**Mobile transfer robot with lifting conveyor**

**Who and why**
- The buyer rents robots to electronics factories. They carry circuit-board magazines between line stations whose heights differ.
- Units change site every few months, meet untrained staff and get hard use.

**Job**
- Carry one magazine of up to 50 kg, 355 mm long in the direction of transfer and 320 mm wide.
- Take it from, and give it to, stations on either side, with surfaces from 280 to 1,100 mm above the floor.
- A station's first roller lies up to 80 mm from the robot's side.
- Raise a full load from lowest to highest in 10 s.
- Travel at 1.2 m/s, move sideways up to a station, and turn round in a 1.4 m aisle.
- Run 8 h on one charge.

**Limits**
- At most 1,250 mm long, 750 mm wide and 1,850 mm high, everything included.
- At most 400 kg empty, for tail lifts and upper floors.

**Surroundings**
- Indoors, on static-controlled floors that may be 5 mm high or low under any one wheel.
- People push a stopped robot with up to 300 N, 1.4 m above the floor. It must not tip.

**Safety and service**
- ISO 3691-4 for driverless trucks.
- A power cut or a broken drive element must not drop the load. Staff must be able to recover the load without power.
- One fitter changes a worn drive wheel at the customer's site within an hour.

**Volume and cost**
- 200 robots a year.
- Factory cost of at most €18,000 each, with no large outlay for tooling.

---

## What the lowest station decides

The hardest figure is 280 mm. A conveyor with its supports and underside guard takes 157 mm of height, and needs 17 mm below it. On a flat deck 290 mm high it would carry the magazine at 464 mm. So the base gets a low well between two closed ends. The well floor lies at 106 mm, and drives, battery and mast go into the ends.

The conveyor runs across the vehicle and discharges to both sides. The well is 440 mm long and the conveyor base 370 mm.

## Choices, sized at the limits

| Question | Option | Result |
|---|---|---|
| Drive | Two fixed wheels at mid-length | Only 104 mm of height under the well floor, and no sideways travel. Loses |
| | Two steered wheels and two castors, on opposite diagonals | Fits the ends, moves sideways, turns on the spot. Chosen |
| Lift | Scissor under the conveyor | 820 mm of stroke needs two stages; only 52 mm is free between well floor and base. Loses |
| | Mast at each end | Two screws to keep level, twice the rails. Loses on cost |
| | One mast with two forks | Overhung, but the forks bear the static load. Chosen |
| Hoist | Toothed belt | A broken belt drops the load unless a catch is added, and the servo needs a gearbox. Loses |
| | Ball screw with its own brake | Needs a catch too, for a broken screw or nut, but no gearbox, and holds without the belt that drives it. Chosen |
| Uneven floor | Four rigid supports | 5 mm under one wheel lifts another. Loses |
| | Three fixed, one sprung | Body does not rock in normal travel, and the sprung wheel follows by 7 mm up and 10 mm down. Chosen |

## Wheels that steer, grip and come out

Each 150 mm wheel sits on a 15:1 planetary hub driven by a 400 W servo. Accelerating 425 kg at 0.5 m/s² takes 213 N, and rolling at 2 % takes 83 N. That is 296 N × 0.075 m / 2 = 11 N m per wheel, against 17.5 N m rated. At 1,070°/s the robot does 1.4 m/s.

Turning a wheel on the spot takes about μ × load × width / 4. Even at the tyre's rated 350 kg that is 0.8 × 3,434 N × 12 mm = 33 N m. The steering gives 35 N m: a 7.5 N m gearmotor through 18 and 90 teeth, less losses. A crossed roller bearing of 29.5 kN carries the fork.

The rear wheel is the sprung one. It stands at the fourth corner of a parallelogram, so 5 mm under any wheel would ask 5 mm of its travel. The castors' trail of 38 mm shifts two of the corners and raises this to 6.5 mm in the worst direction of travel. Its stops allow 7 mm up and, for worn tyres, 10 mm down. Its two springs of 25.4 N/mm are compressed 15 mm and press with 763 N; at full droop 254 N remain.

Rental use wears tyres. Leg, hub, motor and wheel therefore leave downward through a 228 mm hole, after four M8 screws and a plug. The mast stays untouched.

## The mast and its overhang

The screw stands 282 mm from the conveyor's middle. With an estimated 48 kg of carriage and conveyor, the moment is at most 98 × 9.81 × 0.282 = 271 N m. Guide blocks 174 mm apart turn this into 1,560 N per pair, far below their 26.5 kN.

The forks are the critical piece. When the magazine's middle is over an end shaft, one fork takes 1.92 times the load, plus half the dead weight: 1,177 N. At the corner, 189 mm from the load, the section is 20 × 26 mm: 222 N m / 2,253 mm³ = 99 MPa, before the notch effect of the 3.5 mm corner radius. That calls for S355. Whether the corner lasts is not shown: a load that crosses from side to side swings the force on a fork by 2.84 times its weight. Fatigue must be worked out, and the radius or the section enlarged if it falls short.

The screw is 20 × 10. At 200 mm/s it turns at 1,200 rpm and the servo, through a 2:1 belt, at 2,400 rpm. A 5 mm lead would need 4,800 rpm from a 3,000 rpm motor. Lifting takes 961 N; the drive gives 1,390 N.

The weight puts 961 N × 10 mm / 2π = 1.5 N m on the screw. A 4 N m spring brake on the screw itself holds it if the belt breaks. Without power, a wrench on the screw's top hexagon winds the load through the closed brakes.

A rubber safety edge hangs under the conveyor. From 200 mm/s at 5 m/s² the lift stops in 4 mm, plus about 4 mm of reaction; the edge gives 12 mm. Sensors hold the lift to 50 mm/s in its lowest 170 and top 50 mm.

## Handing over the magazine

Two plate chains slide on acetal strips. At a friction of 0.25, load and chains take (490 + 34) × 0.25 × 0.0446 = 5.8 N m; the gearmotor gives 8 N m. Guides stand 348 mm apart. A magazine pushed against one still has 19 mm on the far chain.

A swinging finger at each end stops the load. It leans on the cheeks of an aluminium block, so the small motor's shaft sees only torque.

## A frame cut from plate

Side plates 12 mm thick bridge the well. If all 425 kg stood at mid-span between castor wheels that have both swung outward, 0.89 m apart, each would see 464 N m. At the cable notch, 59 mm high, that is 464 N m / 6,960 mm³ = 67 MPa.

The cost aim and 200 a year rule out casting patterns and moulds. They also lead to one servo type for three drives and shared frame pieces at both ends.

| Pieces | Material | Process and what it asks |
|---|---|---|
| Frame, deck plates, bridges, legs | S235, 8 to 20 mm | Laser-cut; bearing seats bored |
| Mast | S235 plate and box tube | Welded, then rail seats milled; pads stop 22 mm or more short of foot and head for the cutter |
| Forks | S355 | Laser-cut, welded to the carriage, whose seats are then faced |
| Steering gears, pinions | 42CrMo4 | Turned, hobbed |
| Rods, rims, shafts, screw housings | C45 | Turned |
| Sliding bushes | Phosphor bronze | Turned |
| Conveyor base, beams, guides | Aluminium 6061-T6 | Laser-cut, drilled; light, because the lift carries them |
| Chain strips | Acetal | Sawn or laser-cut, ramped |
| Covers | DC01, 1 to 2 mm | Laser-cut, rolled corners, powder coated |
| Nip guards, stop cup | PA12 | Printed from powder |

Motors, reducers, rails, screw, chains, castors, battery, scanners and controls are bought.

## Cables and order of assembly

Trunks run under the well floor and up the front of the mast. An energy chain of 75 mm bend radius feeds the carriage. The tower cover's leads meet in one plug, and the rear housing's plug parts as it is lifted.

The frame is welded first, then the wheel bridges go in and the deck plates close them. The finished mast is dowelled and bolted on. Electrics, covers and conveyor follow; the wheel drives go in last, from below. The tower's inner panel comes off alone for greasing.

## Check against the brief

- **50 kg, magazine size:** met for drives, guides and static strength by the figures above; the forks' fatigue is open.
- **280 to 1,100 mm, both sides:** met; the slats lie at 280 mm and rise by 820 mm.
- **Roller 80 mm away:** met if the magazine's mass is centred and the 80 mm run to the roller's axis. The end shaft lies 84 mm inside the bumper; 164 mm is less than half the magazine, 177 mm. Only 13 mm is spare, and 8 mm at the idler end if its axle sits fully inward. The buyer must confirm both conditions; otherwise the chains must reach further out.
- **Lift in 10 s:** met; 3.4 + 3.0 + 1.0 s plus ramps, about 8 s.
- **1.2 m/s:** met, 1.4 m/s. Sideways or with the load raised it is held to 0.3 m/s, the price of a narrow track.
- **1.4 m aisle:** met, 1,238 mm circle.
- **8 h:** met; 2,400 Wh / 220 W = 10.9 h, and 8 h until the battery has lost 27 % of its capacity. A 40 Ah battery, about 5 kg lighter and 100 mm lower, would give 8.7 h and miss once it had lost more than 8 %. The 220 W must still be measured, with the full weight on board; at 240 W a fifth may be lost.
- **Size:** met, 1,100 × 650 × 1,650 mm against 1,250 × 750 × 1,850 mm.
- **Mass:** met, 375 kg, of which the leads are about 3 kg. That leaves 25 kg for the catch asked for in this list.
- **5 mm floor:** met with the wheels at their drawn heights; 5.6 mm of the sprung wheel's travel are used lengthwise, and up to 6.5 mm when the robot moves toward one side, because of the castors' trail. Stops at 6 mm would miss that by 0.5 mm, so they allow 7 mm up. Each millimetre that both castors stand low, by tolerance or wear, takes 2.3 mm of this, so they must be shimmed to height at assembly and as they wear. Downward the stops allow 6.5 + 1.5 × 2.3 = 10 mm, because each millimetre worn off both drive tyres lowers the wheel by 2.3 mm; the tyres are due at 1.5 mm.
- **300 N push:** missed in the worst case, otherwise to be tested. It makes 420 N m against 375 × 9.81 × 0.15 = 552 N m, which holds only if the centre of mass lies within 36 mm of the middle. Such a push toward the sprung wheel's side can also rock the body until the springs' 7 mm are used up, or 11 mm on worn tyres. With the centre of mass at an estimated height of 0.5 m, 11 mm of rocking at 300 mm from the castors' diagonal take 18 mm of the 36 mm. Where the floor is 5 mm low under that wheel, the rocking is 16 mm and takes 27 mm. A magazine halted over the end shaft on that side takes 50 × 91 / 375 = 12 mm more: 39 mm in all, against 36 mm. The wheels must stand further apart, or the sprung bridge must be locked at every halt. Laden and with the catch, at most 450 kg ask 12 N m of each drive wheel and 70 MPa of the side plates.
- **Static control:** an earthing strap is fitted; to be tested.
- **ISO 3691-4:** to be tested, above all a power cut while moving sideways with the load up.
- **No dropped load:** met for a power cut or a broken belt. Missed for a broken screw or ball nut: no catch stands behind them, only the margin of 961 N against 11 kN. A catch between carriage and mast must grip by itself when the carriage sinks faster than the lift's 200 mm/s; its force and room have to be worked out. The model that follows has no such catch, and may not be released before it has one.
- **Recovery by hand:** met by the hexagon; about 8 N m wind the load past both closed brakes.
- **Wheel change in an hour:** to be tested; the robot must be raised first. The sprung wheel then hangs 10 mm low, with its motor only 2 mm above the floor plate, but the leg must drop 9 mm to leave its dowels. A small jack with a forked head under the steering gear must therefore first lift that bridge by 8 to 10 mm.
- **€18,000:** not costed; bought parts, plate work and assembly must be priced before release. Single mast, flat laser-cut pieces, shared parts and printed plastics serve it.

One more weak spot: the slots for the forks leave the inner panel a slender middle ribbon. A folded rib stiffens it, but it may still ring; if a trial run shows that, it needs a bonded damping sheet.

design.py (build123d, millimetres) builds the pieces and their assembly, and ends with product, the parts list, where each made piece names the folder of its shop programs. Its other words: bodies: what moves as one, the first standing still; joins: how the copies of a body hold; joints: a tree, each at 0 in the pose drawn; stops: copies that meet at the end of a range; couples: gears, screws, belts and cables; rolls: how it runs on the floor; springs: their two ends; cables: drawn only; order: each copy with the way it comes from, and how far; show: about six seconds of the product at work; along: threaded on before the wire is fixed; bends: pressed aside as the other moves; carries: the load of its use; yearly: how many are made in a year; spec: the ratings, loads, sizes and flows of such a product; drives: what moves each axis; tools: tool points with their payload. Part 1 of 6:

FILE: design.py
"""Transfer robot with a lifting plate-chain conveyor, two steered drive wheels and two castors."""
import math
from functools import cache

from build123d import *


# ---------------------------------------------------------------- body
HALF_LENGTH, HALF_WIDTH, CORNER_R = 535, 310, 40
GROUND_CLEARANCE, DECK_Z = 25, 290
WELL_X, WELL_HALF, SILL_Z = 20, 220, 106
SKIN, DECK_SKIN, SEAM = 1.5, 2, 0.5
LIP_H, LID_OVERHANG = 14, 4
BUMPER_W, BUMPER_H, BUMPER_R, BUMPER_GAP, BUMPER_TAPER = 15, 25, 9, 104, (20, 11)
BUMPER_BACK, BUMPER_SCREWS_X, BUMPER_SCREW_Y = 2, (140, 440), 150
SIDE_SCREW_Z, SIDE_SCREW_OFFSET, END_SCREW_Z = 84, 16, 67
FRONT_SCREW_Y, REAR_SCREW_Y = 202, 60

# Each end has its own datum: x runs from the well's wall outward, so both ends share their frame pieces.
WELL = Pos(WELL_X, 0, 0)
FRONT, REAR = WELL * Rot(0, 0, 180) * Pos(WELL_HALF, 0, 0), WELL * Pos(WELL_HALF, 0, 0)
ENDS = (FRONT, REAR)
FRONT_LENGTH, REAR_LENGTH = HALF_LENGTH + WELL_X - WELL_HALF, HALF_LENGTH - WELL_X - WELL_HALF

# ---------------------------------------------------------------- welded frame
HEAVY, PLATE, DECK_T, FLOOR_T = 15, 12, 10, 8
FACING = 1  # what is milled off a seat
DOWEL_SLOT = 4  # of two dowels, one stands in a round hole and one in a slot that is so much longer
FLOOR_Z = GROUND_CLEARANCE + FLOOR_T
DECK_PLATE_TOP = DECK_Z - DECK_SKIN
FRAME_TOP = DECK_PLATE_TOP - DECK_T
DECK_INSET = 4
SIDE_Y = HALF_WIDTH - SKIN - PLATE
SIDE_REACH, SIDE_TOP, STEP_LENGTH, STEP_Z = 45, 270, 32, 142
LEAD_NOTCH_X, LEAD_NOTCH = 85, 12
WEB_Y, WEB_END, WEB_WINDOWS, WEB_WINDOW, WEB_WINDOW_Z = -8, 280, (85, 205), (80, 70), 205
SHELF_Y, TRUNK_Y, TRUNK_W, TRUNK_Z, TRUNK_H, TRUNK_NOTCH = -290, -110, 120, 78, 45, 19
SHELF_WINDOW_AT, SHELF_WINDOW = (135, -85), (130, 80)
LUG_W, LUG_H, LUG_T = 30, 48, 8
WHEEL_AT, WHEEL_HOLE = (154, 150), 228  # a wheel comes out through it with its leg, hub and motor
CASTOR_AT, CASTOR_HOLE = (185, -200), 186
CASTOR_H, CASTOR_D, CASTOR_W, CASTOR_TRAIL, CASTOR_PLATE = 128, 100, 40, 38, (85, 100, 4)
CASTOR_CROWN, CASTOR_FORK_T, CASTOR_FORK_GAP = 13, 4, 44
CASTOR_BOLTS = [(x, y) for x in (-30, 30) for y in (-40, 40)]
SHELF_TOP = CASTOR_H + DECK_T
DECK_SCREWS = [(8, y) for y in (-270, -200, 120, 270)] + [(x, WEB_Y) for x in (80, 170, 260)]
STEER_OPENING_AT, STEER_OPENING = (WHEEL_AT[0], 50), (78, 92)
RISER_AT, RISER = (242, -90), (34, 130)
WELL_SCREWS = [(x, s * (SIDE_Y + PLATE / 2)) for x in (-120, 120) for s in (-1, 1)]
BEARER, BEARERS_Y = (8, 20), (-180, -40, 40, 180)
FLOOR_CAMERA, FLOOR_EYE, STRAP_AT = (60, 60, 48), 44, (110, 60)
FLOOR_CAMERA_SCREWS = [(-38, 0), (38, 0)]

# ---------------------------------------------------------------- wheel unit, about its steering axis
WHEEL_D, WHEEL_W, RIM_D, RIM_BORE = 150, 48, 130, 118
AXLE_Z = WHEEL_D / 2
DRUM_D, DRUM_FLANGE, DRUM_FLANGE_T, DRUM_END, RIM_WEB, RIM_PCD = 92, 116, 12, 34, 12, 104
CARRIER_D, CARRIER_PILOT, CARRIER_PCD, MOTOR_SEAT, HUB_RATIO = 112, 88, 100, 16, 15
LEG_Y, LEG_W, LEG_TOE, LEG_BOTTOM, LEG_NOTCH = 28, 116, 84, 26, (34, 11)
FLANGE_T, FLANGE_EDGE, FLANGE_GAP = PLATE - FACING, 14, 98
LEG_SCREWS = [(x, y) for x in (-44, 44) for y in (-46, 56)]
LEG_DOWELS, LEG_DOWEL_PROUD = [(x, 0) for x, _ in LEG_SCREWS[::2]], 9
LEAD_GUARD, LEAD_GUARD_Z, LEAD_GUARD_SCREWS, TIE_SLOT = (30, 2), 157, [(x, 134) for x in (-8, 8)], (3, 5)
MODULE, GEAR_TEETH, PINION_TEETH, BACKLASH = 2, 90, 18, 0.12
GEAR_Z, GEAR_W, GEAR_BOSS, GEAR_BOSS_H, GEAR_BORE = 168, 16, 76, 3, 44
LEG_TOP = GEAR_Z - FLANGE_T
PINION_Y, PINION_HUB, PINION_L = MODULE * (GEAR_TEETH + PINION_TEETH) / 2, 30, 32
SLEW_BORE, SLEW_D, SLEW_W, SLEW_TRACK, SLEW_INNER_PCD, SLEW_OUTER_PCD, SLEW_SINK = 55, 120, 15, 85, 65, 105, 5.4
SLEW_Z, SLEW_RECESS = GEAR_Z + GEAR_W + GEAR_BOSS_H, 3
BRIDGE_Z, BRIDGE_T, BRIDGE_R, BRIDGE_ARM, BRIDGE_LOBE, BRIDGE_BORE = SLEW_Z + SLEW_W - SLEW_RECESS, 20, 88, 54, 76, 40
BRIDGE_TOP = BRIDGE_Z + BRIDGE_T
STEER_RANGE, STEER_STOP_R, STEER_STOP_ANGLE = 120, 74, 127
STEER_FLANGE, STEER_PCD, STEER_BODY, STEER_LENGTH, STEER_SHAFT_L = 70, 82, 60, 150, 45
RODS = [(108, 116), (-108, -116)]
ROD_D, ROD_PLAY, ROD_FOOT_D, ROD_SHOULDER_Z, ROD_TAP = 20, 0.1, 25, 168, 20
ROD_HOLE, ROD_SINK_D, ROD_SINK = 10, 16, 4.6  # each head floats 1 mm, and is tightened where the bridge slides freely
# The body stands on three fixed points, both castors and the front wheel under the tower, so it does not rock in normal travel; only the rear wheel is sprung.
DROOP, BUMP = 10, 7  # down also for worn tyres
BUSH_D, BUSH_FLANGE, BUSH_FLANGE_T, BUSH_NECK = 32, 44, 5, 28
SPRING_WIRE, SPRING_D, SPRING_COILS, REAR_SPRING_FREE = 4.5, 39, 4, 69  # 25 N/mm; the pair presses with 760 N
SPRING_Z = BRIDGE_TOP + BUSH_FLANGE_T
UNITS = [end * Pos(*WHEEL_AT) * Rot(0, 0, 180) for end in ENDS]

# 400 W servo with the standard 60 mm flange
SERVO_W, SERVO_L, SERVO_FLANGE_T, SERVO_PILOT, SERVO_PCD, SERVO_SHAFT, SERVO_SHAFT_L, SERVO_PLUG = 60, 118, 8, 50, 70, 14, 30, 90

# ---------------------------------------------------------------- mast and lift, on the front datum
STROKE, OVERRUN, SCREW_LEAD = 820, 15, 10
LIFT_X = 62
FOOT_LENGTH, FOOT_HALF, FOOT_TOP = 220, 190, DECK_PLATE_TOP + HEAVY
FOOT_BOLTS = [(x, s * y) for x, y in ((205, 165), (205, 115), (35, 80), (35, 170)) for s in (-1, 1)]
FOOT_DOWELS = [(25, y) for y in (125, -125)]
HEAD_Z, HEAD_LENGTH, HEAD_HALF, HEAD_OPENING = 1450, 238, 160, (92, 68)
HEAD_TOP = HEAD_Z + HEAVY
HEAD_EYES, REAR_EYE, EYE_ROOM = [(50, y) for y in (-130, 130)], (80, 55), 28  # M10 threads for DIN 580 lifting eyes, under the two covers
COLUMN, COLUMN_WALL, COLUMN_R, RAIL_Y = (100, 50), 5, 7.5, 125
PAD_W, PAD_T, PAD_SHOULDER, RAIL_OVERHANG, TAP_RELIEF = 30, 12, 3, 10, 10
COLUMN_X = LIFT_X + PAD_T + COLUMN[0] / 2
COLUMN_FRONT, COLUMN_INSIDE = COLUMN_X + COLUMN[0] / 2, RAIL_Y - COLUMN[1] / 2
RAIL_Z, RAIL_L, RAIL_W, RAIL_H, RAIL_WAIST, RAIL_PITCH, RAIL_HOLES, RAIL_SINK = 315, 1120, 23, 22, 16.6, 60, 19, 9
RAIL_SCREWS_Z = [RAIL_Z + RAIL_L / 2 + (k - RAIL_HOLES // 2) * RAIL_PITCH for k in range(RAIL_HOLES)]
PAD_Z, PAD_L = RAIL_Z + RAIL_OVERHANG, RAIL_L - 2 * RAIL_OVERHANG  # leaves a cutter room to run out before foot and head
BLOCK_L, BLOCK_W, BLOCK_H, BLOCK_GAP, BLOCK_HOLES, BLOCK_Z = 84, 48, 40, 5.5, 35, (378, 552)
CARRIAGE_X, CARRIAGE_HALF, CARRIAGE_Z, CARRIAGE_TOP = LIFT_X - BLOCK_H, 150, 330, 603
CARRIAGE_BACK = CARRIAGE_X + FACING
CARRIAGE_FACE, CARRIAGE_SINK, CARRIAGE_WINDOW, CARRIAGE_WINDOW_Z = CARRIAGE_BACK - HEAVY, 6, (64, 110), 520
SEAT_W, SEATS_Y, CARRIAGE_FIXTURE = 63, (-RAIL_Y, 0, RAIL_Y), [(-57, 360), (57, 360), (-57, 540)]
ARM_Y, ARM_T, ARM_Z, ARM_TOP, ARM_GAP, ARM_W, FORK_Z, FORK_TIP, FORK_LENGTH = 85, 20, 335, 590, 3, 28, 132, 20, 375
NUT_BLOCK_Z, NUT_BLOCK, NUT_D, NUT_FLANGE, NUT_FLANGE_T, NUT_L, NUT_PCD = 400, (72, 60, 40), 36, 58, 10, 51, 47
NUT_BORE = NUT_D + 0.6  # the nut finds its own place, and is tightened with the carriage at the top
NUT_Z = NUT_BLOCK_Z + NUT_BLOCK[2]
NUT_BLOCK_SCREWS = [(y, NUT_BLOCK_Z + z) for y in (-20, 20) for z in (9, 31)]
SCREW_D, JOURNAL, DRIVE_END, WINDING_HEX = 20, 15, 12, (10, 12)
THRUST_D, THRUST_W, THRUST_RING = 35, 11, 21.4  # bearings 7202 and 6202
HOUSING_D, HOUSING_FLANGE, HOUSING_FLANGE_T, HOUSING_DROP, HOUSING_LIP, HOUSING_PCD = 60, 90, 6, 29, 5, 75
CAP_D, CAP_T, CAP_PCD, BEARING_RELIEF = 60, 4, 47, 29
CAP_GAP, COLLAR, THREAD_UNDER = 0.8, (21, 4), 2  # the cap's flange and the thread's end stay clear even if both bearings are 0.25 narrow
HOUSING_Z, HOUSING_SEAT, HOUSING_BORE = HEAD_TOP - FACING, HOUSING_FLANGE + 4, HOUSING_D + 2
CAP_Z = HOUSING_Z + HOUSING_FLANGE_T + CAP_GAP
THRUST_Z = HOUSING_Z - HOUSING_DROP + HOUSING_LIP
TAIL_FLANGE, TAIL_FLANGE_T, TAIL_D, TAIL_FLOAT, TAIL_PCD = 68, 8, 44, 4, 56
TAIL_Z, TAIL_H = FOOT_TOP + TAIL_FLOAT, THRUST_W + 2 * TAIL_FLOAT
BELT_PITCH, BELT_W, SMALL_PULLEY, LARGE_PULLEY, PULLEY_HUB_L, PULLEY_L = 5, 15, 30, 60, 8, 28  # HTD 5M
BELT_PLANE = (PULLEY_HUB_L + PULLEY_L) / 2
LIFT_CENTRES, LIFT_BELT_TEETH, PULLEY_Z = 109.9, 90, HEAD_TOP + 11
LIFT_MOTOR_X, MOTOR_PLATE = LIFT_X + LIFT_CENTRES, (84, 136, 8)
BELT_SLACKEN, BELT_TIGHTEN = 8, 3  # a motor's travel in its slots; a belt passes the pulley's flange with 6.5 less between the centres
MOTOR_PLATE_SCREWS = [(x, y) for x in (-22, 22) for y in (-54, 54)]
BRAKE_D, BRAKE_L, BRAKE_PCD, BRAKE_FLANGE, BRAKE_DISC, BRAKE_HUB, BRAKE_SET_SCREW = 87, 42.3, 72, 6, (62, 6), (24, 18), 12
BRAKE_PLATE, BRAKE_POST, BRAKE_POSTS = (90, 160, 8), (14, 41), [(x, y) for x in (-26, 26) for y in (-68, 68)]
BRAKE_Z = HEAD_TOP + BRAKE_POST[1] + BRAKE_PLATE[2]
BUFFER_D, BUFFER_H, BUFFERS = 25, 12, [(CARRIAGE_BACK - HEAVY / 2, y) for y in (-60, 60)]
# The energy chain hangs between the columns, from the anchor's screws to the arm's
LOOP_X, LOOP_Z, ANCHOR_Z, LOOP_R, LOOP_PITCH, LOOP_LINKS = 124, 540, 975, 75, 30.5, 23
LOOP_W, LOOP_H, LOOP_INSIDE, LOOP_END_L, LOOP_END_SCREW, LOOP_END_FLOOR, LOOP_END_HOLES = 36, 25, (25, 19), 50, 35, 4, (-6, 6)
ANCHOR_T, ANCHOR_X, ANCHOR_EDGE, ANCHOR_SPAN, ANCHOR_SCREWS = 2, (98, 160), 32, (395, 1000), [(152, z) for z in (430, 700, 930)]
ANCHOR_Y = ANCHOR_T + LOOP_H / 2 - COLUMN_INSIDE
LOOP_Y, LOOP_BEND_Z = ANCHOR_Y + 2 * LOOP_R, (ANCHOR_Z + LOOP_Z + math.pi * LOOP_R - LOOP_LINKS * LOOP_PITCH) / 2 - LOOP_END_SCREW
ANGLE_T, FLAG_H, LOOP_SCREWS = 4, 40, (46, 60)
VANE_X, VANE_W, VANE_Z, FLAG_TOP = 92, 24, 360, LOOP_Z + FLAG_H / 2
FEED_Y, FEED_HOLE_Z, FEED_D, FEED_HOLE, FEED_SLOT = 62, 579, 8, 14, (24, 16)
SWITCH, SWITCH_X, SWITCH_HOLES, FINAL_LIMIT, LOW_ZONE, SLOW_BELOW, SLOW_ABOVE = (36, 16, 16), 96, (-11, 11), 8, 25, 170, 50
# Each switch senses the loop arm's flank and vane across 3 mm from when it is half covered, and stays covered as far as the buffer
LIMITS_Z = [VANE_Z - FINAL_LIMIT, VANE_Z + SLOW_BELOW, FLAG_TOP + STROKE - SLOW_ABOVE, FLAG_TOP + STROKE + FINAL_LIMIT]
ZONE_Z = VANE_Z + LOW_ZONE
SWITCH_Z = sorted([*LIMITS_Z, ZONE_Z])
PANEL_Z, PANEL_H, PANEL_HALF, PANEL_T = 440, 690, 150, 6
PANEL_SCREWS = [(s * (RAIL_Y + 10), z) for s in (-1, 1) for z in (460, 785, 1110)]

# ---------------------------------------------------------------- tower skin, on the front datum
TOWER_LENGTH, TOWER_HALF, TOWER_R, TOWER_Z, TOWER_TOP = 272, 205, 30, 293, 1565
TOWER_SCREWS_X, TOWER_SCREWS_Z = (24, 183), (411, 1327)
BRACKET_END, BRACKET_RELIEF = 195, 6
RIB_W, RIB_CROWN, RIB_H, RIB_T, RIB_SCREW = 80, 48, 16, 1, 32
INNER_PANEL_Y, MIDDLE_RIB_Y, MIDDLE_RIB_END, SIDE_RIB_END = 175, -9, 6, 16
MIDDLE_RIB_SCREWS_Z = (DECK_Z + 7, HEAD_Z + HEAVY / 2)
FOOT_EDGE_SCREWS, HEAD_EDGE_SCREWS = ([(MIDDLE_RIB_Y + y, z) for y in (-RIB_SCREW, RIB_SCREW)] for z in MIDDLE_RIB_SCREWS_Z)
WINDING_HOLE, HOLE_PLUG = 22, (26.5, 1)
SLOT_Y, SLOT_TOP, BRUSH_BACK, BRUSH_T = ARM_Y + ARM_T / 2 + 3, ARM_TOP + STROKE + OVERRUN + 5, 10, 1.5
NARROW_SLOT, WIDE_SLOT = (-SLOT_Y, SLOT_Y - 2 * ARM_Y), (SLOT_Y, FEED_Y - FEED_D)  # outer and inner edge
SCREEN_Z, SCREEN, SCREEN_BODY, GLASS, GLASS_RISE = 1286, (208, 144, 8), (192, 130, 35), (160, 88), 9
BUTTON_Y, BUTTON_Z, BUTTON, PANEL_HOLE = 61, 1169, (40, 31, 3), 22.3
STOP_Z, CUP, CUP_TUB, CUP_WALL = 1074, (118, 80), (108, 70, 22), 2.5
CAMERA_Z, CAMERA_WINDOW, CAMERA, CAMERA_HOLES = 836, (98, 28), (96, 26, 25), (-22, 22)
CAMERA_FOOT_Z = CAMERA_Z + 36
SIDE_WINDOW_X, SIDE_WINDOW_Z, SIDE_WINDOW, WINDOW_T, WINDOW_R, WINDOW_LAND = 133, (1018, 1316), (70, 198), 3, 11, 8
VENT_X, VENT_Z, VENT = 109, 1488, (4, 15)
BEACON_AT, BEACON_D, BEACON_BASE_H, BEACON_STEP, BEACON_H = (142, -155), 70, 50, 33, 85
FRONT_WINDOW_Y, FRONT_WINDOW_Z, FRONT_WINDOW = 150, 225, (200, 66)
SPEAKER_Y, SPEAKER_Z, SPEAKER_W, SPEAKER_RINGS, SPEAKER_STEP, SPEAKER_HOLE = -166, 221, 72, 3, 8.5, 3
SPEAKER_STUDS = [(y, z) for y in (-29, 29) for z in (-29, 29)]
ANTENNA_D, FRONT_ANTENNA, REAR_ANTENNA = 66, (196, 248), (105, -250)

# ---------------------------------------------------------------- scanners and their guards; local x points to the vehicle's middle
SCANNER_INSET, SCANNER_Y, SCANNER_BODY, SCANNER_DEPTH, SCANNER_FLANGE, SCANNER_HEAD = 50, -255, 50, 40, 58, (48, 40, 34)
SCANNER_SCREWS = [(0, 31), (-31, 0), (0, -31)]
SCANNER_SEAMS, FRONT_SCANNER_HEAD = (11, 22), (44, 40)
GUARD_T, GUARD_W, GUARD_H, ROOF_R, ROOF_T = 5, 20, 48, 32, 4
GUARD_FOOT, GUARD_HEAD, GUARD_CHIN = (37, 53), (24, 41), 14
GUARD_SCREWS_Y = (-5.5, 5.5)
FRONT_SCANNER, REAR_SCANNER = (Pos(length - SCANNER_INSET, SCANNER_Y) * Rot(0, 0, 135) for length in (FRONT_LENGTH, REAR_LENGTH))
SCANNERS = (FRONT * FRONT_SCANNER, REAR * REAR_SCANNER)

# ---------------------------------------------------------------- rear housing, on the rear datum
HOUSING_X, HOUSING_END, HOUSING_TOP = 2, 220, 720
GRIP_X, GRIP_Z, GRIP, GRIP_POCKET = 118, 663, (94, 41), (84, 31, 16)
LID_SCREWS = [(x, s * 292) for x in (40, 175) for s in (-1, 1)]
BATTERY_AT, BATTERY = (119, -105), (170, 170, 495)
CLEAT_W, CLEAT_LEG, CLEAT_T, CLEAT_HOLES, CLEAT_SCREW = 50, 28, 4, (-14, 14), 18
HOUSING_CLEATS = [Pos(110, TOWER_HALF - SKIN) * Rot(0, 0, -90), Pos(HOUSING_END - SKIN, 75) * Rot(0, 0, 180)]
BATTERY_CLEAT = Pos(80, BATTERY_AT[1] + BATTERY[1] / 2) * Rot(0, 0, 90)
RACK_X, RACK_Y, RACK_W, RACK_H, RACK_FOOT, RACK_T = 110, 108, 190, 300, 45, 6
RACK_SCREWS = [(RACK_X + x, RACK_Y + 30) for x in (-75, 0, 75)]
REAR_STOP_Y, RELEASE_Y, RESCUE_Y, REAR_STOP_Z = 15, -45, -100, 678
COUPLING_AT, COUPLING, COUPLING_EAR, COUPLING_TONGUE, COUPLING_HOLES = (207, 14), (16, 36, 22), (60, 3), (10, 28, 10), (-24, 24)
COUPLING_SCREW_Z = DECK_Z + 1.5 * COUPLING[2]
CHARGE_Y, CHARGE, CHARGE_SCREWS = -100, (30, 90, 44), (-53, 53)

# ---------------------------------------------------------------- electrical units (width, height, depth) and where they hang
DRIVE, COMPUTER, SAFETY, RADIO = (110, 130, 45), (200, 90, 55), (100, 90, 50), (90, 70, 32)
CONVERTER, CONTACTOR, FUSES = (90, 100, 40), (60, 56, 50), (60, 44, 36)
RAIL_FUSES, PRECHARGE, CHOPPER = (56, 36, 30), (56, 36, 26), (70, 110, 40)
DISTRIBUTOR, COVER_SOCKET, JUNCTION = (60, 90, 40), (64, 40, 30), (80, 56, 22)
UNIT_EAR, UNIT_EAR_T, SOCKET_H, SOCKET_LEVEL = 14, 2.5, 8, 16
WHEEL_DRIVE_AT, LIFT_DRIVE_AT, COMPUTER_AT, SAFETY_AT, RADIO_AT = (65, 560), (-65, 560), (0, 745), (-85, 965), (85, 965)
DISTRIBUTOR_AT, COVER_SOCKET_AT, CHOPPER_AT = (2, 965), (85, 1085), (COLUMN_X, 600)
REAR_DRIVE_AT, CONTACTOR_AT, FUSES_AT = (-38, 500), (60, 445), (60, 545)
CONVERTER_AT, RAIL_FUSES_AT, PRECHARGE_AT, STOP_BOARD_AT = (-20, 500), (62, 455), (62, 552), (0, 355)
BOARD, BOARD_T, BOARD_STANDOFF = (100, 70), 1.6, 10
BOARD_HOLES = [(x, y) for x in (-45, 45) for y in (-30, 30)]
STOP_PLUGS = {"supply": (30, 28), "contactor": (-32, 28), "precharge": (-18, 28), "housing": (3, 28), "release": (-33, -28), "drive": (-14, -28), "controller": (20, -28)}
CONVEYOR_PLUGS = {"feed": (32, 28), "motor": (-30, 28), "far reader": (-11, 28), "far cell": (2, 28), "near cell": (15, 28),
                  "near stop": (-28, -28), "far stop": (22, -28), "near reader": (-3, -28), "near end": (-44, -14), "far end": (-44, 13)}

# ---------------------------------------------------------------- conveyor, on the well's middle; the chains run along y
BASE_Z, BASE, READER_NOTCH = 158, (370, 570, 6), (66, 23)
BASE_TOP = BASE_Z + BASE[2]
EDGE_HALF, EDGE_W, EDGE_H, EDGE_R, EDGE_BACK, EDGE_OPENING = (BASE[0] / 2, 260), 25, 35, 30, 3, 200
EDGE_SCREWS = [(s * x, t * y) for x, y in ((EDGE_HALF[0] - EDGE_W / 2, 115), (EDGE_HALF[0] - EDGE_W / 2, 215), (60, EDGE_HALF[1] - EDGE_W / 2)) for s in (-1, 1) for t in (-1, 1)]
CHAIN_X, CHAIN_PITCH, CHAIN_ROLLER, CHAIN_LINK_H, CHAIN_INNER, CHAIN_OUTER, CHAIN_PIN = 143, 12.7, 8.51, 11.8, 7.75, 14.5, (4.45, 17)  # ISO 606 08B-1
SPROCKET_TEETH, SPROCKET_T, SPROCKET_HUB, SPROCKET_L, RUN_PITCHES = 22, 7.2, 45, 28, 38
SPROCKET_R = CHAIN_PITCH / 2 / math.sin(math.pi / SPROCKET_TEETH)
SLAT, SURFACE_Z, SHAFT_Z, SHAFT_Y = (23, 3.5, 32), 280, 224, RUN_PITCHES * CHAIN_PITCH / 2
SHAFT_D, SHAFT_HALF, SHAFT_BEARING, SHAFT_RING = 20, 150, (15, 32, 9), 20.4  # bearing 6002
COVER_HALF, COVER_Y, COVER_END, COVER_Z, COVER_TOP = 123, 240, 298, 168, 272
COVER_SCREW_Z = 180
BEAM_X, BEAM_T, BEAM_TOP, STRIP_W = 96, 12, COVER_TOP - SKIN, 54
OUTER_X, OUTER_TOP, OUTER_R, OUTER_HALF, OUTER_EYE = BEAM_X + BEAM_T + STRIP_W, 274, 40, 195, 44
STRIP_L, STRIP_H, STRIP_TOP = 384, 30, SURFACE_Z - SLAT[1]
STRIP_GROOVE, STRIP_RAMP = (22, 14.5), (20, 3)  # the groove clears the connecting link's pins
STRIP_Z = STRIP_TOP - STRIP_H
STRIP_BOLTS, STRIP_BOLT_Z = (-140, 0, 140), 254
RETURN_X, RETURN_W, RETURN_L, RETURN_T, RETURN_RAMP = 110, 50, 410, 2 * SHAFT_Z - SURFACE_Z - BASE_TOP, (20, 2)
RETURN_SCREWS = [(RETURN_X + 8, y) for y in (-150, 0, 150)]
BEAM_SCREWS, OUTER_SCREWS, DECK_SHEET_SCREWS = (-200, 0, 200), (-150, 150), (-195, 195)
TAKE_UP, JACK_NOTCH, IDLER_W, AXLE_SHOULDER, AXLE_TAP = 10, 10, 15, BEAM_X - 0.2, 13
NIP_R, NIP_TOE, NIP_W, NIP_EAR, NIP_SCREWS = 60.5, 258, 34, (17, 35, 4), [(115, y) for y in (261, 273)]
GUIDE_X, GUIDE_L, GUIDE_Z, GUIDE_TOP, GUIDE_LEG = OUTER_X + BEAM_T, 600, 268, 332, (240, 226)
GUIDE_WINDOW, GUIDE_WINDOW_Z, GUIDE_PITCH, GUIDE_SCREWS, GUIDE_SCREW_Z = (40, 22), 287, 125, (-60, 60), 236
END_CELL, END_CELL_Y, END_CELL_Z = (28, 56, 20), 2 * GUIDE_PITCH, 308
END_CELL_HOLES, END_CELL_EYE, END_LEAD_AT, END_LEAD_HOLE = (0, 16), -18, (145, 205), 12
FORK_SCREWS = [(x, s * ARM_Y) for x in (-75, -15, 40) for s in (-1, 1)]
READER_Z, READER_D, READER_LENS, READER_DEPTH, READER_PROUD, READER_SCREWS = 182, 62, 50, 39, 5, (-16, 16)
READER_CHAMFER, READER_CASE_SCREW = 1.5, (7, 9)  # the case screw's head, and how far it lies from face and underside
READER_BACK = COVER_END + READER_PROUD - READER_DEPTH
FINGER_X, FINGER_Y, FINGER_Z, FINGER_L, FINGER_W, FINGER_T, FINGER_HUB, FINGER_SLOT = -74, 229, 251, 64, 12, 10, 20, (170, 17)
FINGER_PAD, FINGER_PAD_AT = (10, 24, 3), 50
FINGER_HEEL = (2, 6.5)
STOP_MOTOR_Y, STOP_MOTOR_D, STOP_MOTOR_L, STOP_BOSS, STOP_PCD, STOP_SHAFT = 222, 36, 110, 22, 28, 8
STOP_SHAFT_L, STOP_BEARING, STOP_CARRIER = 20, 7, (20, 3)
STOP_BLOCK, STOP_FOOT, STOP_TAPS, FINGER_PLAY = (38, 32, 38), BEAM_X + FINGER_X, (12, 32), 0.2
STOP_RECESS, STOP_BORE, STOP_ACCESS, STOP_SEAT = (STOP_BOSS + 0.2, 3), STOP_SHAFT + 4, 6, 4.5
STOP_SLOT, STOP_SLOT_FLOOR = (FINGER_Y - STOP_MOTOR_Y - FINGER_PLAY / 2, FINGER_T + FINGER_PLAY), -13.5  # start and width
CHAIN_CENTRES, CHAIN_BELT_TEETH = 242.5, 127
GEARMOTOR_X, GEARMOTOR_Y, GEARMOTOR_D, GEARMOTOR_L, GEARMOTOR_PILOT, GEARMOTOR_PCD = 39, SHAFT_Y - CHAIN_CENTRES, 62, 130, 40, 52
GEARMOTOR_BRACKET, CHAIN_PULLEY_X = (124, 50, 4), 51
GEARMOTOR_SCREWS = [(x, y) for x in (-20, -40) for y in (-43, 43)]
IO_BOARD_AT, FEED_AT, PHOTOCELL, PHOTOCELLS, PHOTOCELL_HOLES = (15, -155), (75, -62), (40, 18, 32), [(-36, -58), (-36, 58)], (-13, 13)

# ---------------------------------------------------------------- ISO threads and heads
PITCH = {3: 0.5, 4: 0.7, 5: 0.8, 6: 1, 8: 1.25, 10: 1.5, 12: 1.75}
CLEAR = {3: 3.4, 4: 4.5, 5: 5.5, 6: 6.6, 8: 9, 10: 11}
CAP_HEAD = {3: 5.5, 4: 7, 5: 8.5, 6: 10, 8: 13, 10: 16}
BUTTON_HEAD = {3: 5.7, 4: 7.6, 5: 9.5, 6: 10.5, 8: 14}
HEX_KEY = {3: 2.5, 4: 3, 5: 4, 6: 5, 8: 6, 10: 8}
COUNTERBORE = {5: 10, 6: 11, 8: 14}
KEYS = {8: (3, 1.2), 12: (4, 1.5), 14: (5, 2), 15: (5, 2), 20: (6, 2.5)}  # DIN 6885: width, and height above the shaft
KEY_L, KEY_PLAY, LEAD_IN, RUNNING, TIGHT = 20, 0.3, 0.5, 0.05, 0.06

UP, DOWN, PX, NX, PY, NY = (0, 0, 1), (0, 0, -1), (1, 0, 0), (-1, 0, 0), (0, 1, 0), (0, -1, 0)
LOW, HIGH = (Align.CENTER, Align.CENTER, Align.MIN), (Align.CENTER, Align.CENTER, Align.MAX)
SIDES, HALF_TURNS = (-1, 1), (Rot(0, 0, 0), Rot(0, 0, 180))


# ================================================================ places and features
def seat(point, way, x_dir=None):
    """A place whose z points along way."""
    return Plane(origin=point, x_dir=x_dir, z_dir=way).location


def level(points, z, way=UP):
    return [seat((x, y, z), way) for x, y in points]


def circle(pcd, count, start=0, about=(0, 0)):
    turns = [math.radians(start + 360 * k / count) for k in range(count)]
    return [(about[0] + pcd / 2 * math.cos(t), about[1] + pcd / 2 * math.sin(t)) for t in turns]


def shifted(points, by):
    return [(x + by[0], y + by[1]) for x, y in points]


def each_on(frames, places):
    return [frame * place for frame in frames for place in places]


def upright(base, x=0):
    """A sketch plane across x for a piece that stands at the height base: heights on it count from the floor."""
    return Plane(origin=(x, 0, -base), x_dir=PY, z_dir=PX)


def sideways(base, y=0):
    return Plane(origin=(0, y, -base), x_dir=PX, z_dir=NY)


def drill(places, d, depth):
    with Locations(*places):
        Cylinder(d / 2, depth, align=HIGH, mode=Mode.SUBTRACT)


def seat_bore(places, d, depth):
    """A fit, with a lead-in at its mouth."""
    drill(places, d, depth)
    with Locations(*places):
        Cone(d / 2, d / 2 + LEAD_IN, LEAD_IN, align=HIGH, mode=Mode.SUBTRACT)


def tap_blind(places, d, depth):
    drill(places, d, depth)
    drill(places, round(d - PITCH[d], 1), depth + 3 * PITCH[d])


def countersink(places, d, depth):
    drill(places, CLEAR[d], depth)
    with Locations(*places):
        Cone(0.5 * d, 1.12 * d, 0.62 * d, align=HIGH, mode=Mode.SUBTRACT)


def counterbore(places, d, depth, sink=None):
    drill(places, CLEAR[d], depth)
    drill(places, COUNTERBORE[d], sink or d + 0.5)


def section(profile):
    """Half the section of a round piece, from (radius, height) points."""
    with BuildSketch(Plane.XZ) as half:
        Polygon(*profile, align=None)
    return half.sketch


def round_ended(start, end, half, radius):
    """A plan that is square at start and has round corners at end."""
    with BuildSketch() as plan:
        with Locations(((start + end) / 2, 0)):
            Rectangle(end - start, 2 * half)
        fillet(plan.vertices().group_by(Axis.X)[-1], radius)
    return plan.sketch


def wrap(start, end, half, radius, thick):
    """The plan of a sheet that is rolled round two corners."""
    return round_ended(start, end, half, radius) - round_ended(start - 1, end - thick, half - thick, radius - thick)


def folded(line, thick, radius):
    """The section of a folded sheet: line is its left face, with square corners; radius is the inner one."""
    line = [Vector(*p) for p in line]
    rights = [Vector((b - a).Y, (a - b).X).normalized() * thick for a, b in zip(line, line[1:])]
    back = [p + (a if a == b else a + b) for p, a, b in zip(line, rights[:1] + rights, rights + rights[-1:])]
    with BuildSketch() as strip:
        with BuildLine():
            Polyline(*line, *back[::-1], close=True)
        make_face()
        for k in range(1, len(line) - 1):
            outer, inner = (line[k], back[k]) if rights[k - 1].cross(rights[k]).Z < 0 else (back[k], line[k])
            fillet(strip.vertices().sort_by_distance(outer)[0], radius + thick)
            fillet(strip.vertices().sort_by_distance(inner)[0], radius)
    return strip.sketch


def gear_outline(teeth):
    """Involute teeth of 20 degrees, one centred on +x."""
    pitch, pressure = MODULE * teeth / 2, math.radians(20)
    base, tip, root = pitch * math.cos(pressure), pitch + MODULE, pitch - 1.25 * MODULE
    involute = lambda a: math.tan(a) - a
    half = lambda r: (math.pi * MODULE / 2 - BACKLASH) / (2 * pitch) + involute(pressure) - involute(math.acos(min(base / r, 1)))
    polar = lambda r, a: (r * math.cos(a), r * math.sin(a), 0)
    foot, step, edges = max(base, root), 2 * math.pi / teeth, []
    for a in (k * step for k in range(teeth)):
        for s in SIDES:
            edges.append(Edge.make_three_point_arc(*(polar(r, a + s * half(r)) for r in (foot, (foot + tip) / 2, tip))))
            if base > root:
                edges.append(Edge.make_line(polar(root, a + s * half(root)), polar(base, a + s * half(base))))
        edges.append(Edge.make_three_point_arc(polar(tip, a - half(tip)), polar(tip, a), polar(tip, a + half(tip))))
        edges.append(Edge.make_three_point_arc(polar(root, a + half(root)), polar(root, a + step / 2), polar(root, a + step - half(root))))
    return Face(Wire(edges))


def keyed_bore(d, length):
    """A bore along z with its keyway toward +x."""
    width, height = KEYS[d]
    Cylinder(d / 2, 3 * length, mode=Mode.SUBTRACT)
    Box(d / 2 + height + KEY_PLAY, width, 3 * length, align=(Align.MIN, Align.CENTER, Align.CENTER), mode=Mode.SUBTRACT)


def shaft_key(d, z, length=KEY_L):
    """The key that a bought shaft comes with, toward +x."""
    width, height = KEYS[d]
    with BuildSketch(Plane(origin=(0, 0, z), x_dir=UP, z_dir=PX), mode=Mode.PRIVATE) as key:
        SlotOverall(length, width)
    extrude(key.sketch, d / 2 + height)


def unit_screws(size):
    width, height, _ = size
    return [(s * (width / 2 - 7), t * (height + UNIT_EAR) / 2) for s in SIDES for t in SIDES if width >= 100 or s == t]


# Screw places that a hole and its screw share
BUMPER_SCREWS = [seat((x, s * HALF_WIDTH, FLOOR_T / 2), (0, s, 0)) for s in SIDES for x in BUMPER_SCREWS_X] + [seat((HALF_LENGTH, s * BUMPER_SCREW_Y, FLOOR_T / 2), PX) for s in SIDES]
RIM_SCREWS, CARRIER_SCREWS, SERVO_SCREWS = circle(RIM_PCD, 6), circle(CARRIER_PCD, 4, 45), circle(SERVO_PCD, 4, 45)
SLEW_INNER, SLEW_OUTER = circle(SLEW_INNER_PCD, 8), circle(SLEW_OUTER_PCD, 8, 22.5)
STEER_SCREWS = circle(STEER_PCD, 4, 45, (0, PINION_Y))
STEER_STOPS = [circle(2 * STEER_STOP_R, 1, s * STEER_STOP_ANGLE)[0] for s in SIDES]
NUT_SCREWS = [circle(NUT_PCD, 1, a)[0] for a in (45, 90, 135, 225, 270, 315)]
HOUSING_SCREWS, CAP_SCREWS, TAIL_SCREWS = circle(HOUSING_PCD, 4, 45), circle(CAP_PCD, 4), circle(TAIL_PCD, 4, 45)
BRAKE_SCREWS = circle(BRAKE_PCD, 3, 90)
BLOCK_SCREWS = [(s * RAIL_Y + a * BLOCK_HOLES / 2, z + b * BLOCK_HOLES / 2) for s in SIDES for z in BLOCK_Z for a in SIDES for b in SIDES]
ROD_PLACES = [(WHEEL_AT[0] - x, WHEEL_AT[1] - y) for x, y in RODS]
TOWER_UNITS = [(DRIVE, WHEEL_DRIVE_AT), (DRIVE, LIFT_DRIVE_AT), (COMPUTER, COMPUTER_AT), (SAFETY, SAFETY_AT), (RADIO, RADIO_AT),
               (DISTRIBUTOR, DISTRIBUTOR_AT), (COVER_SOCKET, COVER_SOCKET_AT)]
TOWER_UNIT_SCREWS = [p for size, at in TOWER_UNITS for p in shifted(unit_screws(size), at)]
RACK_UNIT_SCREWS = [p for size, at in ((DRIVE, REAR_DRIVE_AT), (CONTACTOR, CONTACTOR_AT), (FUSES, FUSES_AT)) for p in shifted(unit_screws(size), at)]
BACK_UNITS = [(CONVERTER, CONVERTER_AT), (RAIL_FUSES, RAIL_FUSES_AT), (PRECHARGE, PRECHARGE_AT)]
BACK_UNIT_SCREWS = [(at[0] - x, at[1] + z) for size, at in BACK_UNITS for x, z in unit_screws(size)]
CHOPPER_SCREWS = shifted(unit_screws(CHOPPER), CHOPPER_AT)
CLEAT_FEET = each_on([*HOUSING_CLEATS, BATTERY_CLEAT], [Pos(CLEAT_SCREW, y) for y in CLEAT_HOLES])
BEAM_FEET = [(s * (BEAM_X + BEAM_T / 2), y) for s in SIDES for y in BEAM_SCREWS] + [(s * (OUTER_X + BEAM_T / 2), y) for s in SIDES for y in OUTER_SCREWS]
DECK_SHEET_HOLES = [(s * (BEAM_X + BEAM_T / 2), y) for s in SIDES for y in DECK_SHEET_SCREWS]
READER_FEET = [(x, s * (READER_BACK - 11)) for s in SIDES for x in READER_SCREWS]
PHOTOCELL_FEET = [(x + dx, y) for x, y in PHOTOCELLS for dx in PHOTOCELL_HOLES]
STOP_MOTOR_SCREWS = circle(STOP_PCD, 4, 45)
STOP_BLOCK_SCREWS = [(s * (STOP_MOTOR_Y + y), FINGER_Z) for s in SIDES for y in STOP_TAPS]
NIP_FEET = [(s * x, t * y) for x, y in NIP_SCREWS for s in SIDES for t in SIDES]
COUPLING_FEET = shifted([(0, y) for y in COUPLING_HOLES], COUPLING_AT)
COUPLING_SCREWS = [seat((HOUSING_END, y, COUPLING_SCREW_Z), PX) for _, y in COUPLING_FEET]
CHARGE_X = REAR_LENGTH - CHARGE[0]
CHARGE_FEET = [(CHARGE_X + 6, CHARGE_Y + y) for y in CHARGE_SCREWS]


# ================================================================ frame
def make_floor_plate():
    top = Pos(0, 0, FLOOR_T)
    with BuildPart() as plate:
        with BuildSketch():
            RectangleRounded(2 * HALF_LENGTH, 2 * HALF_WIDTH, CORNER_R)
        extrude(amount=FLOOR_T)
        drill(each_on(ENDS, [top * Pos(*WHEEL_AT)]), WHEEL_HOLE, FLOOR_T)
        drill(each_on(ENDS, [top * Pos(*CASTOR_AT)]), CASTOR_HOLE, FLOOR_T)
        drill([WELL * top], FLOOR_EYE, FLOOR_T)
        drill(each_on([WELL], level([*FLOOR_CAMERA_SCREWS, STRAP_AT], FLOOR_T)), 6, FLOOR_T)
        countersink(each_on(ENDS, level(ROD_PLACES, 0, DOWN)), 8, FLOOR_T)
        tap_blind(each_on(HALF_TURNS, BUMPER_SCREWS), 4, 8)
    return plate.part


def make_bulkhead():
    with BuildPart() as wall:
        Box(HEAVY, 2 * SIDE_Y, FRAME_TOP - FLOOR_Z, align=(Align.MIN, Align.CENTER, Align.MIN))
        with BuildSketch(upright(FLOOR_Z)):
            with Locations((TRUNK_Y, TRUNK_Z)):
                RectangleRounded(TRUNK_W, TRUNK_H, 10)
        extrude(amount=HEAVY, mode=Mode.SUBTRACT)
        tap_blind(level([p for p in DECK_SCREWS if p[0] < HEAVY], FRAME_TOP - FLOOR_Z), 6, 15)
    return wall.part


def make_side_plate():
    """Carries the bending across the well; its steps show in the well's corners."""
    end, step, low = WELL_HALF + SIDE_REACH, WELL_HALF - STEP_LENGTH, SILL_Z - DECK_SKIN
    half = [(end, FLOOR_Z), (end, SIDE_TOP), (WELL_HALF, SIDE_TOP), (WELL_HALF, STEP_Z), (step, STEP_Z), (step, low)]
    with BuildPart() as plate:
        with BuildSketch(sideways(FLOOR_Z)):
            Polygon(*half, *[(-x, z) for x, z in half[::-1]], align=None)
            with Locations(*[(s * LEAD_NOTCH_X, FLOOR_Z) for s in SIDES]):
                Rectangle(LEAD_NOTCH, 2 * LEAD_NOTCH, mode=Mode.SUBTRACT)
        extrude(amount=PLATE)
        drill([seat((s * WELL_HALF + t * SIDE_SCREW_OFFSET, 0, SIDE_SCREW_Z - FLOOR_Z), PY) for s in SIDES for t in SIDES], 8, PLATE)
        tap_blind(level({(x, -PLATE / 2) for x, _ in WELL_SCREWS}, low - FLOOR_Z), 4, 8)
    return plate.part


def make_web():
    with BuildPart() as web:
        with Locations((HEAVY, 0, 0)):
            Box(WEB_END - HEAVY, PLATE, FRAME_TOP - FLOOR_Z, align=(Align.MIN, Align.CENTER, Align.MIN))
        with BuildSketch(sideways(FLOOR_Z)):
            with Locations(*[(x, WEB_WINDOW_Z) for x in WEB_WINDOWS]):
                RectangleRounded(*WEB_WINDOW, 15)
        extrude(amount=PLATE, both=True, mode=Mode.SUBTRACT)
        tap_blind(level([(x, 0) for x, y in DECK_SCREWS if y == WEB_Y], FRAME_TOP - FLOOR_Z), 6, 15)
    return web.part


def make_shelf():
    """Takes a castor from below; at the rear the battery and the charge contacts stand on it."""
    with BuildPart() as shelf:
        with BuildSketch() as plan:
            with Locations((HEAVY, SHELF_Y)):
                Rectangle(WEB_END - HEAVY, WEB_Y - PLATE / 2 - SHELF_Y, align=Align.MIN)
            fillet(plan.vertices().sort_by_distance((WEB_END, SHELF_Y, 0))[0], 20)
            with Locations((HEAVY, TRUNK_Y)):
                RectangleRounded(2 * TRUNK_NOTCH, TRUNK_W, 6, mode=Mode.SUBTRACT)
            with Locations(SHELF_WINDOW_AT):
                RectangleRounded(*SHELF_WINDOW, 15, mode=Mode.SUBTRACT)
        extrude(amount=DECK_T)
        drill(level(shifted(CASTOR_BOLTS, CASTOR_AT), DECK_T), 8, DECK_T)
        drill(level(CHARGE_FEET, DECK_T), 5, DECK_T)
    return shelf.part


def make_skirt_lug():
    with BuildPart() as lug:
        Box(LUG_T, LUG_W, LUG_H, align=(Align.MAX, Align.CENTER, Align.MIN))
        chamfer(lug.edges().filter_by(Axis.X).group_by(Axis.Z)[-1], 5)
        drill([seat((0, 0, END_SCREW_Z - FLOOR_Z), PX)], 8, LUG_T)
    return lug.part


def deck_plate(length, scanner, antenna):
    with BuildPart() as plate:
        with BuildSketch():
            add(round_ended(0, length - DECK_INSET, HALF_WIDTH - DECK_INSET, CORNER_R - DECK_INSET))
            with Locations(STEER_OPENING_AT):
                RectangleRounded(*STEER_OPENING, 6, mode=Mode.SUBTRACT)
        extrude(amount=DECK_T)
        countersink(level(DECK_SCREWS, DECK_T), 6, DECK_T)
        drill(level(ROD_PLACES, DECK_T), ROD_HOLE, DECK_T)
        drill(level(ROD_PLACES, DECK_T), ROD_SINK_D, ROD_SINK)
        drill([scanner * Pos(0, 0, DECK_T)], SCANNER_BODY + 2, DECK_T)
        drill(each_on([scanner], level(SCANNER_SCREWS, DECK_T)), 4, DECK_T)
        drill(level([antenna], DECK_T), 12, DECK_T)
    return plate.part


def battery_opening():
    """Room for the battery, and for the trunk cables between it and the bulkhead."""
    with BuildSketch() as opening:
        with Locations(BATTERY_AT):
            RectangleRounded(BATTERY[0] + 3, BATTERY[1] + 3, 6)
        with Locations((HEAVY + TRUNK_NOTCH, TRUNK_Y)):
            RectangleRounded(2 * TRUNK_NOTCH - 4, TRUNK_W + 20, 6)
    return opening.sketch


def make_front_deck_plate():
    with BuildPart() as plate:
        add(deck_plate(FRONT_LENGTH, FRONT_SCANNER, FRONT_ANTENNA))
        with BuildSketch():
            with Locations(RISER_AT):
                RectangleRounded(*RISER, 10)
        extrude(amount=DECK_T, mode=Mode.SUBTRACT)
        drill(level(FOOT_BOLTS, DECK_T), 10, DECK_T)
        seat_bore(level(FOOT_DOWELS, DECK_T), 8, DECK_T)
    return plate.part

def make_rear_deck_plate():
    with BuildPart() as plate:
        add(deck_plate(REAR_LENGTH, REAR_SCANNER, REAR_ANTENNA))
        extrude(battery_opening(), DECK_T, mode=Mode.SUBTRACT)
        drill(level(LID_SCREWS + RACK_SCREWS, DECK_T) + each_on([Pos(0, 0, DECK_T)], CLEAT_FEET), 5, DECK_T)
        drill(level([REAR_EYE], DECK_T), 10, DECK_T)
        drill(level(COUPLING_FEET, DECK_T), 4, DECK_T)
    return plate.part


def make_well_bearer():
    """Welded between the bulkheads, so that a fitter can stand on the well's floor."""
    with BuildPart() as bearer:
        Box(2 * WELL_HALF, *BEARER, align=HIGH)
    return bearer.part


def make_well_floor():
    with BuildPart() as sheet:
        with BuildSketch():
            Rectangle(2 * (WELL_HALF - SEAM), 2 * (SIDE_Y - SEAM))
            Rectangle(2 * (WELL_HALF - STEP_LENGTH - SEAM), 2 * (SIDE_Y + PLATE))
        extrude(amount=DECK_SKIN)
        drill(level(WELL_SCREWS, DECK_SKIN), CLEAR[4], DECK_SKIN)
    return sheet.part


# ================================================================ wheel unit
def rod_profile(stock=0):
    """stock: what is left on the journal for grinding."""
    foot, r, shoulder, top = ROD_FOOT_D / 2, (ROD_D - ROD_PLAY) / 2, ROD_SHOULDER_Z - FLOOR_Z, FRAME_TOP - FLOOR_Z
    return [(0, 0), (foot - 1, 0), (foot, 1), (foot, shoulder), (r + stock, shoulder), (r + stock, top - 1 - stock), (r - 1, top), (0, top)]


@cache
def make_guide_rod():
    with BuildPart() as rod:
        revolve(section(rod_profile()), Axis.Z)
        tap_blind([seat((0, 0, 0), DOWN), Pos(0, 0, FRAME_TOP - FLOOR_Z)], 8, ROD_TAP)
    return rod.part


def bush_profile(droop=DROOP, bump=BUMP):
    """z = 0 is the flange's seat on the bridge; its two ends are the suspension's stops."""
    bore, seat_r, low, top = ROD_D / 2, (BUSH_D + TIGHT) / 2, ROD_SHOULDER_Z + droop - BRIDGE_TOP, FRAME_TOP - bump - BRIDGE_TOP
    return [(bore + LEAD_IN, low), (seat_r - LEAD_IN, low), (seat_r - LEAD_IN, -BRIDGE_T - 1), (seat_r, -BRIDGE_T + 1), (seat_r, 0),
            (BUSH_FLANGE / 2, 0), (BUSH_FLANGE / 2, BUSH_FLANGE_T), (BUSH_NECK / 2, BUSH_FLANGE_T), (BUSH_NECK / 2, top - 1),
            (BUSH_NECK / 2 - 1, top), (bore, top), (bore, low + LEAD_IN)]


def make_guide_bush():
    with BuildPart() as bush:
        revolve(section(bush_profile()), Axis.Z)
    return bush.part


def make_fixed_bush():
    """Holds the front bridge fast between a rod's shoulder and the deck plate."""
    with BuildPart() as bush:
        revolve(section(bush_profile(0, 0)), Axis.Z)
    return bush.part


def make_rear_spring():
    with BuildPart() as spring:
        Cylinder(SPRING_D / 2, FRAME_TOP - SPRING_Z, align=LOW)
        Hole(SPRING_D / 2 - SPRING_WIRE)
    return spring.part


@cache
def make_bridge():
    with BuildPart() as bridge:
        with BuildSketch():
            Circle(BRIDGE_R)
            SlotCenterPoint((0, 0), RODS[0], BRIDGE_ARM)
            with Locations((0, PINION_Y / 2)):
                RectangleRounded(BRIDGE_LOBE, PINION_Y + BRIDGE_LOBE, 8)
        extrude(amount=BRIDGE_T)
        under = [seat((0, 0, 0), DOWN)]
        seat_bore(under, SLEW_D, SLEW_RECESS)
        drill(under, SLEW_TRACK + 7, SLEW_RECESS + 1.5)
        drill(under, BRIDGE_BORE, BRIDGE_T)
        seat_bore(level(RODS, BRIDGE_T), BUSH_D, BRIDGE_T)
        seat_bore(level([(0, PINION_Y)], BRIDGE_T), SERVO_PILOT, BRIDGE_T)
        drill(level(SLEW_OUTER + STEER_SCREWS, BRIDGE_T), 5, BRIDGE_T)
        seat_bore(level(STEER_STOPS, 0, DOWN), 8, BRIDGE_T)
        drill(level([(STEER_STOP_R, 0)], BRIDGE_T), 12, BRIDGE_T)
    return bridge.part


def gear_profile():
    tip, bore, boss, pilot, face = MODULE * (GEAR_TEETH + 2) / 2, GEAR_BORE / 2, GEAR_BOSS / 2, (SLEW_BORE - 0.02) / 2, GEAR_W + GEAR_BOSS_H
    return [(bore + 1, 0), (tip, 0), (tip, GEAR_W), (boss, GEAR_W), (boss, face), (pilot, face), (pilot, face + 4 - LEAD_IN), (pilot - LEAD_IN, face + 4), (bore, face + 4), (bore, 1)]


@cache
def make_steering_gear():
    """The toothed wheel is also the top of the fork."""
    with BuildPart() as gear:
        revolve(section(gear_profile()), Axis.Z)
        extrude(gear_outline(GEAR_TEETH), 2 * GEAR_W, dir=UP, mode=Mode.INTERSECT)
        counterbore(level(SLEW_INNER, 0, DOWN), 5, GEAR_W + GEAR_BOSS_H)
        drill(level(LEG_SCREWS, GEAR_W), 8, GEAR_W)
        seat_bore(level(LEG_DOWELS, 0, DOWN), 6, GEAR_W)
        seat_bore(level([(STEER_STOP_R, 0)], GEAR_W), 8, 12)
    return gear.part


def pinion_profile():
    tip, bore, hub, face = MODULE * (PINION_TEETH + 2) / 2, SERVO_SHAFT / 2, PINION_HUB / 2, GEAR_W + 2
    return [(bore, 0), (tip, 0), (tip, face), (hub, face), (hub, PINION_L - LEAD_IN), (hub - LEAD_IN, PINION_L), (bore + LEAD_IN, PINION_L), (bore, PINION_L - LEAD_IN)]


PINION_SCREW_Z = PINION_L - 7


@cache
def make_pinion():
    with BuildPart() as pinion:
        revolve(section(pinion_profile()), Axis.Z)
        extrude(gear_outline(PINION_TEETH), PINION_L, dir=UP, mode=Mode.INTERSECT)
        keyed_bore(SERVO_SHAFT, PINION_L)
        drill([seat((PINION_HUB / 2, 0, PINION_SCREW_Z), PX)], 5, PINION_HUB / 2 - SERVO_SHAFT / 2)
    return pinion.part


def make_leg():
    """Stands on the wheel's axis; the reducer's pilot enters its bore and the motor passes through."""
    top, bottom = LEG_TOP - AXLE_Z, LEG_BOTTOM - AXLE_Z
    half = [(LEG_TOE / 2, bottom), (LEG_W / 2, -20), (LEG_W / 2, top)]
    with BuildPart() as leg:
        with BuildSketch(Plane.XZ) as outline:
            Polygon(*half, *[(-x, z) for x, z in half[::-1]], align=None)
            fillet(outline.vertices().group_by(Axis.Y)[0], 6)
            with Locations((0, top)):
                RectangleRounded(LEG_NOTCH[0], 2 * LEG_NOTCH[1], 6, mode=Mode.SUBTRACT)
        extrude(amount=HEAVY, dir=PY)
        seat_bore([seat((0, 0, 0), NY)], CARRIER_PILOT, HEAVY)
        drill([seat((x, 0, z), NY) for x, z in CARRIER_SCREWS], CLEAR[6], HEAVY)
        drill([seat((x, 0, z - AXLE_Z), NY) for x, z in LEAD_GUARD_SCREWS], 4, HEAVY)
    return leg.part


def make_leg_flange():
    """Welded on the leg with fillets of 6 on both sides, then faced. Its four screws straddle the wheel; the motor's lead runs along its gap."""
    (_, outboard), (_, inboard) = min(LEG_SCREWS), max(LEG_SCREWS)
    with BuildPart() as flange:
        with BuildSketch():
            with Locations((0, (outboard + inboard) / 2)):
                RectangleRounded(LEG_W, inboard - outboard + 2 * FLANGE_EDGE, FLANGE_EDGE)
            with Locations((0, inboard + FLANGE_EDGE)):
                RectangleRounded(LEG_NOTCH[0], 2 * FLANGE_GAP, 6, mode=Mode.SUBTRACT)
            with Locations(LEG_DOWELS[1]):
                SlotCenterToCenter(DOWEL_SLOT, 6, mode=Mode.SUBTRACT)
        extrude(amount=FLANGE_T)
        drill(level(LEG_SCREWS, FLANGE_T), CLEAR[8], FLANGE_T)
        seat_bore(level(LEG_DOWELS[:1], FLANGE_T), 6, FLANGE_T)
    return flange.part


def make_lead_guard():
    """Lies between the tread and the motor's lead, which is tied down through its two slots."""
    (width, thick), face, screw_z = LEAD_GUARD, LEG_Y + HEAVY, LEAD_GUARD_SCREWS[0][1]
    with BuildPart() as guard:
        with BuildSketch(Plane.YZ):
            add(folded([(face, screw_z - 8), (face, LEAD_GUARD_Z - thick), (-WHEEL_W / 2, LEAD_GUARD_Z - thick)], thick, thick))
        extrude(amount=width / 2, both=True)
        with BuildSketch(Plane.XY.offset(LEAD_GUARD_Z)):
            with Locations((0, LEG_Y + 4)), GridLocations(width / 2, 1, 2, 1):
                Rectangle(*TIE_SLOT)
        extrude(amount=-thick, mode=Mode.SUBTRACT)
        drill([seat((x, face, z), NY) for x, z in LEAD_GUARD_SCREWS], CLEAR[4], thick)
    return guard.part


def rim_profile():
    r, bore, pilot, half, web = RIM_D / 2, RIM_BORE / 2, (DRUM_D / 2), WHEEL_W / 2, -DRUM_FLANGE_T / 2
    return [(bore, -half), (r - 1, -half), (r, 1 - half), (r, half - 1), (r - 1, half), (bore, half), (bore, web),
            (pilot + LEAD_IN, web), (pilot, web - LEAD_IN), (pilot, web - RIM_WEB), (bore, web - RIM_WEB)]


def make_rim():
    with BuildPart() as rim:
        revolve(section(rim_profile()), Axis.Z)
        drill(level(RIM_SCREWS, -DRUM_FLANGE_T / 2), CLEAR[5], RIM_WEB)
    return rim.part


def make_tyre():
    with BuildPart() as tyre:
        Cylinder(WHEEL_D / 2, WHEEL_W)
        fillet(tyre.edges().filter_by(GeomType.CIRCLE), 4)
        Hole(RIM_D / 2 + RUNNING)  # bond line
    return tyre.part


def make_hub_carrier():
    """The hub reducer's fixed half, along the axle; the motor sits in its recess."""
    with BuildPart() as carrier:
        revolve(section([(12.2, -26), (35, -26), (35, 7), (CARRIER_D / 2, 7), (CARRIER_D / 2, LEG_Y), (CARRIER_PILOT / 2 - 0.01, LEG_Y), (CARRIER_PILOT / 2 - 0.01, LEG_Y + 4),
                         (40, LEG_Y + 4), (40, MOTOR_SEAT), (SERVO_PILOT / 2, MOTOR_SEAT), (SERVO_PILOT / 2, MOTOR_SEAT - 3.5), (12.2, MOTOR_SEAT - 3.5)]), Axis.Z)
        drill(level(CARRIER_SCREWS, LEG_Y), 6, 14)
        drill(level(SERVO_SCREWS, MOTOR_SEAT), 5, 9)
    return carrier.part
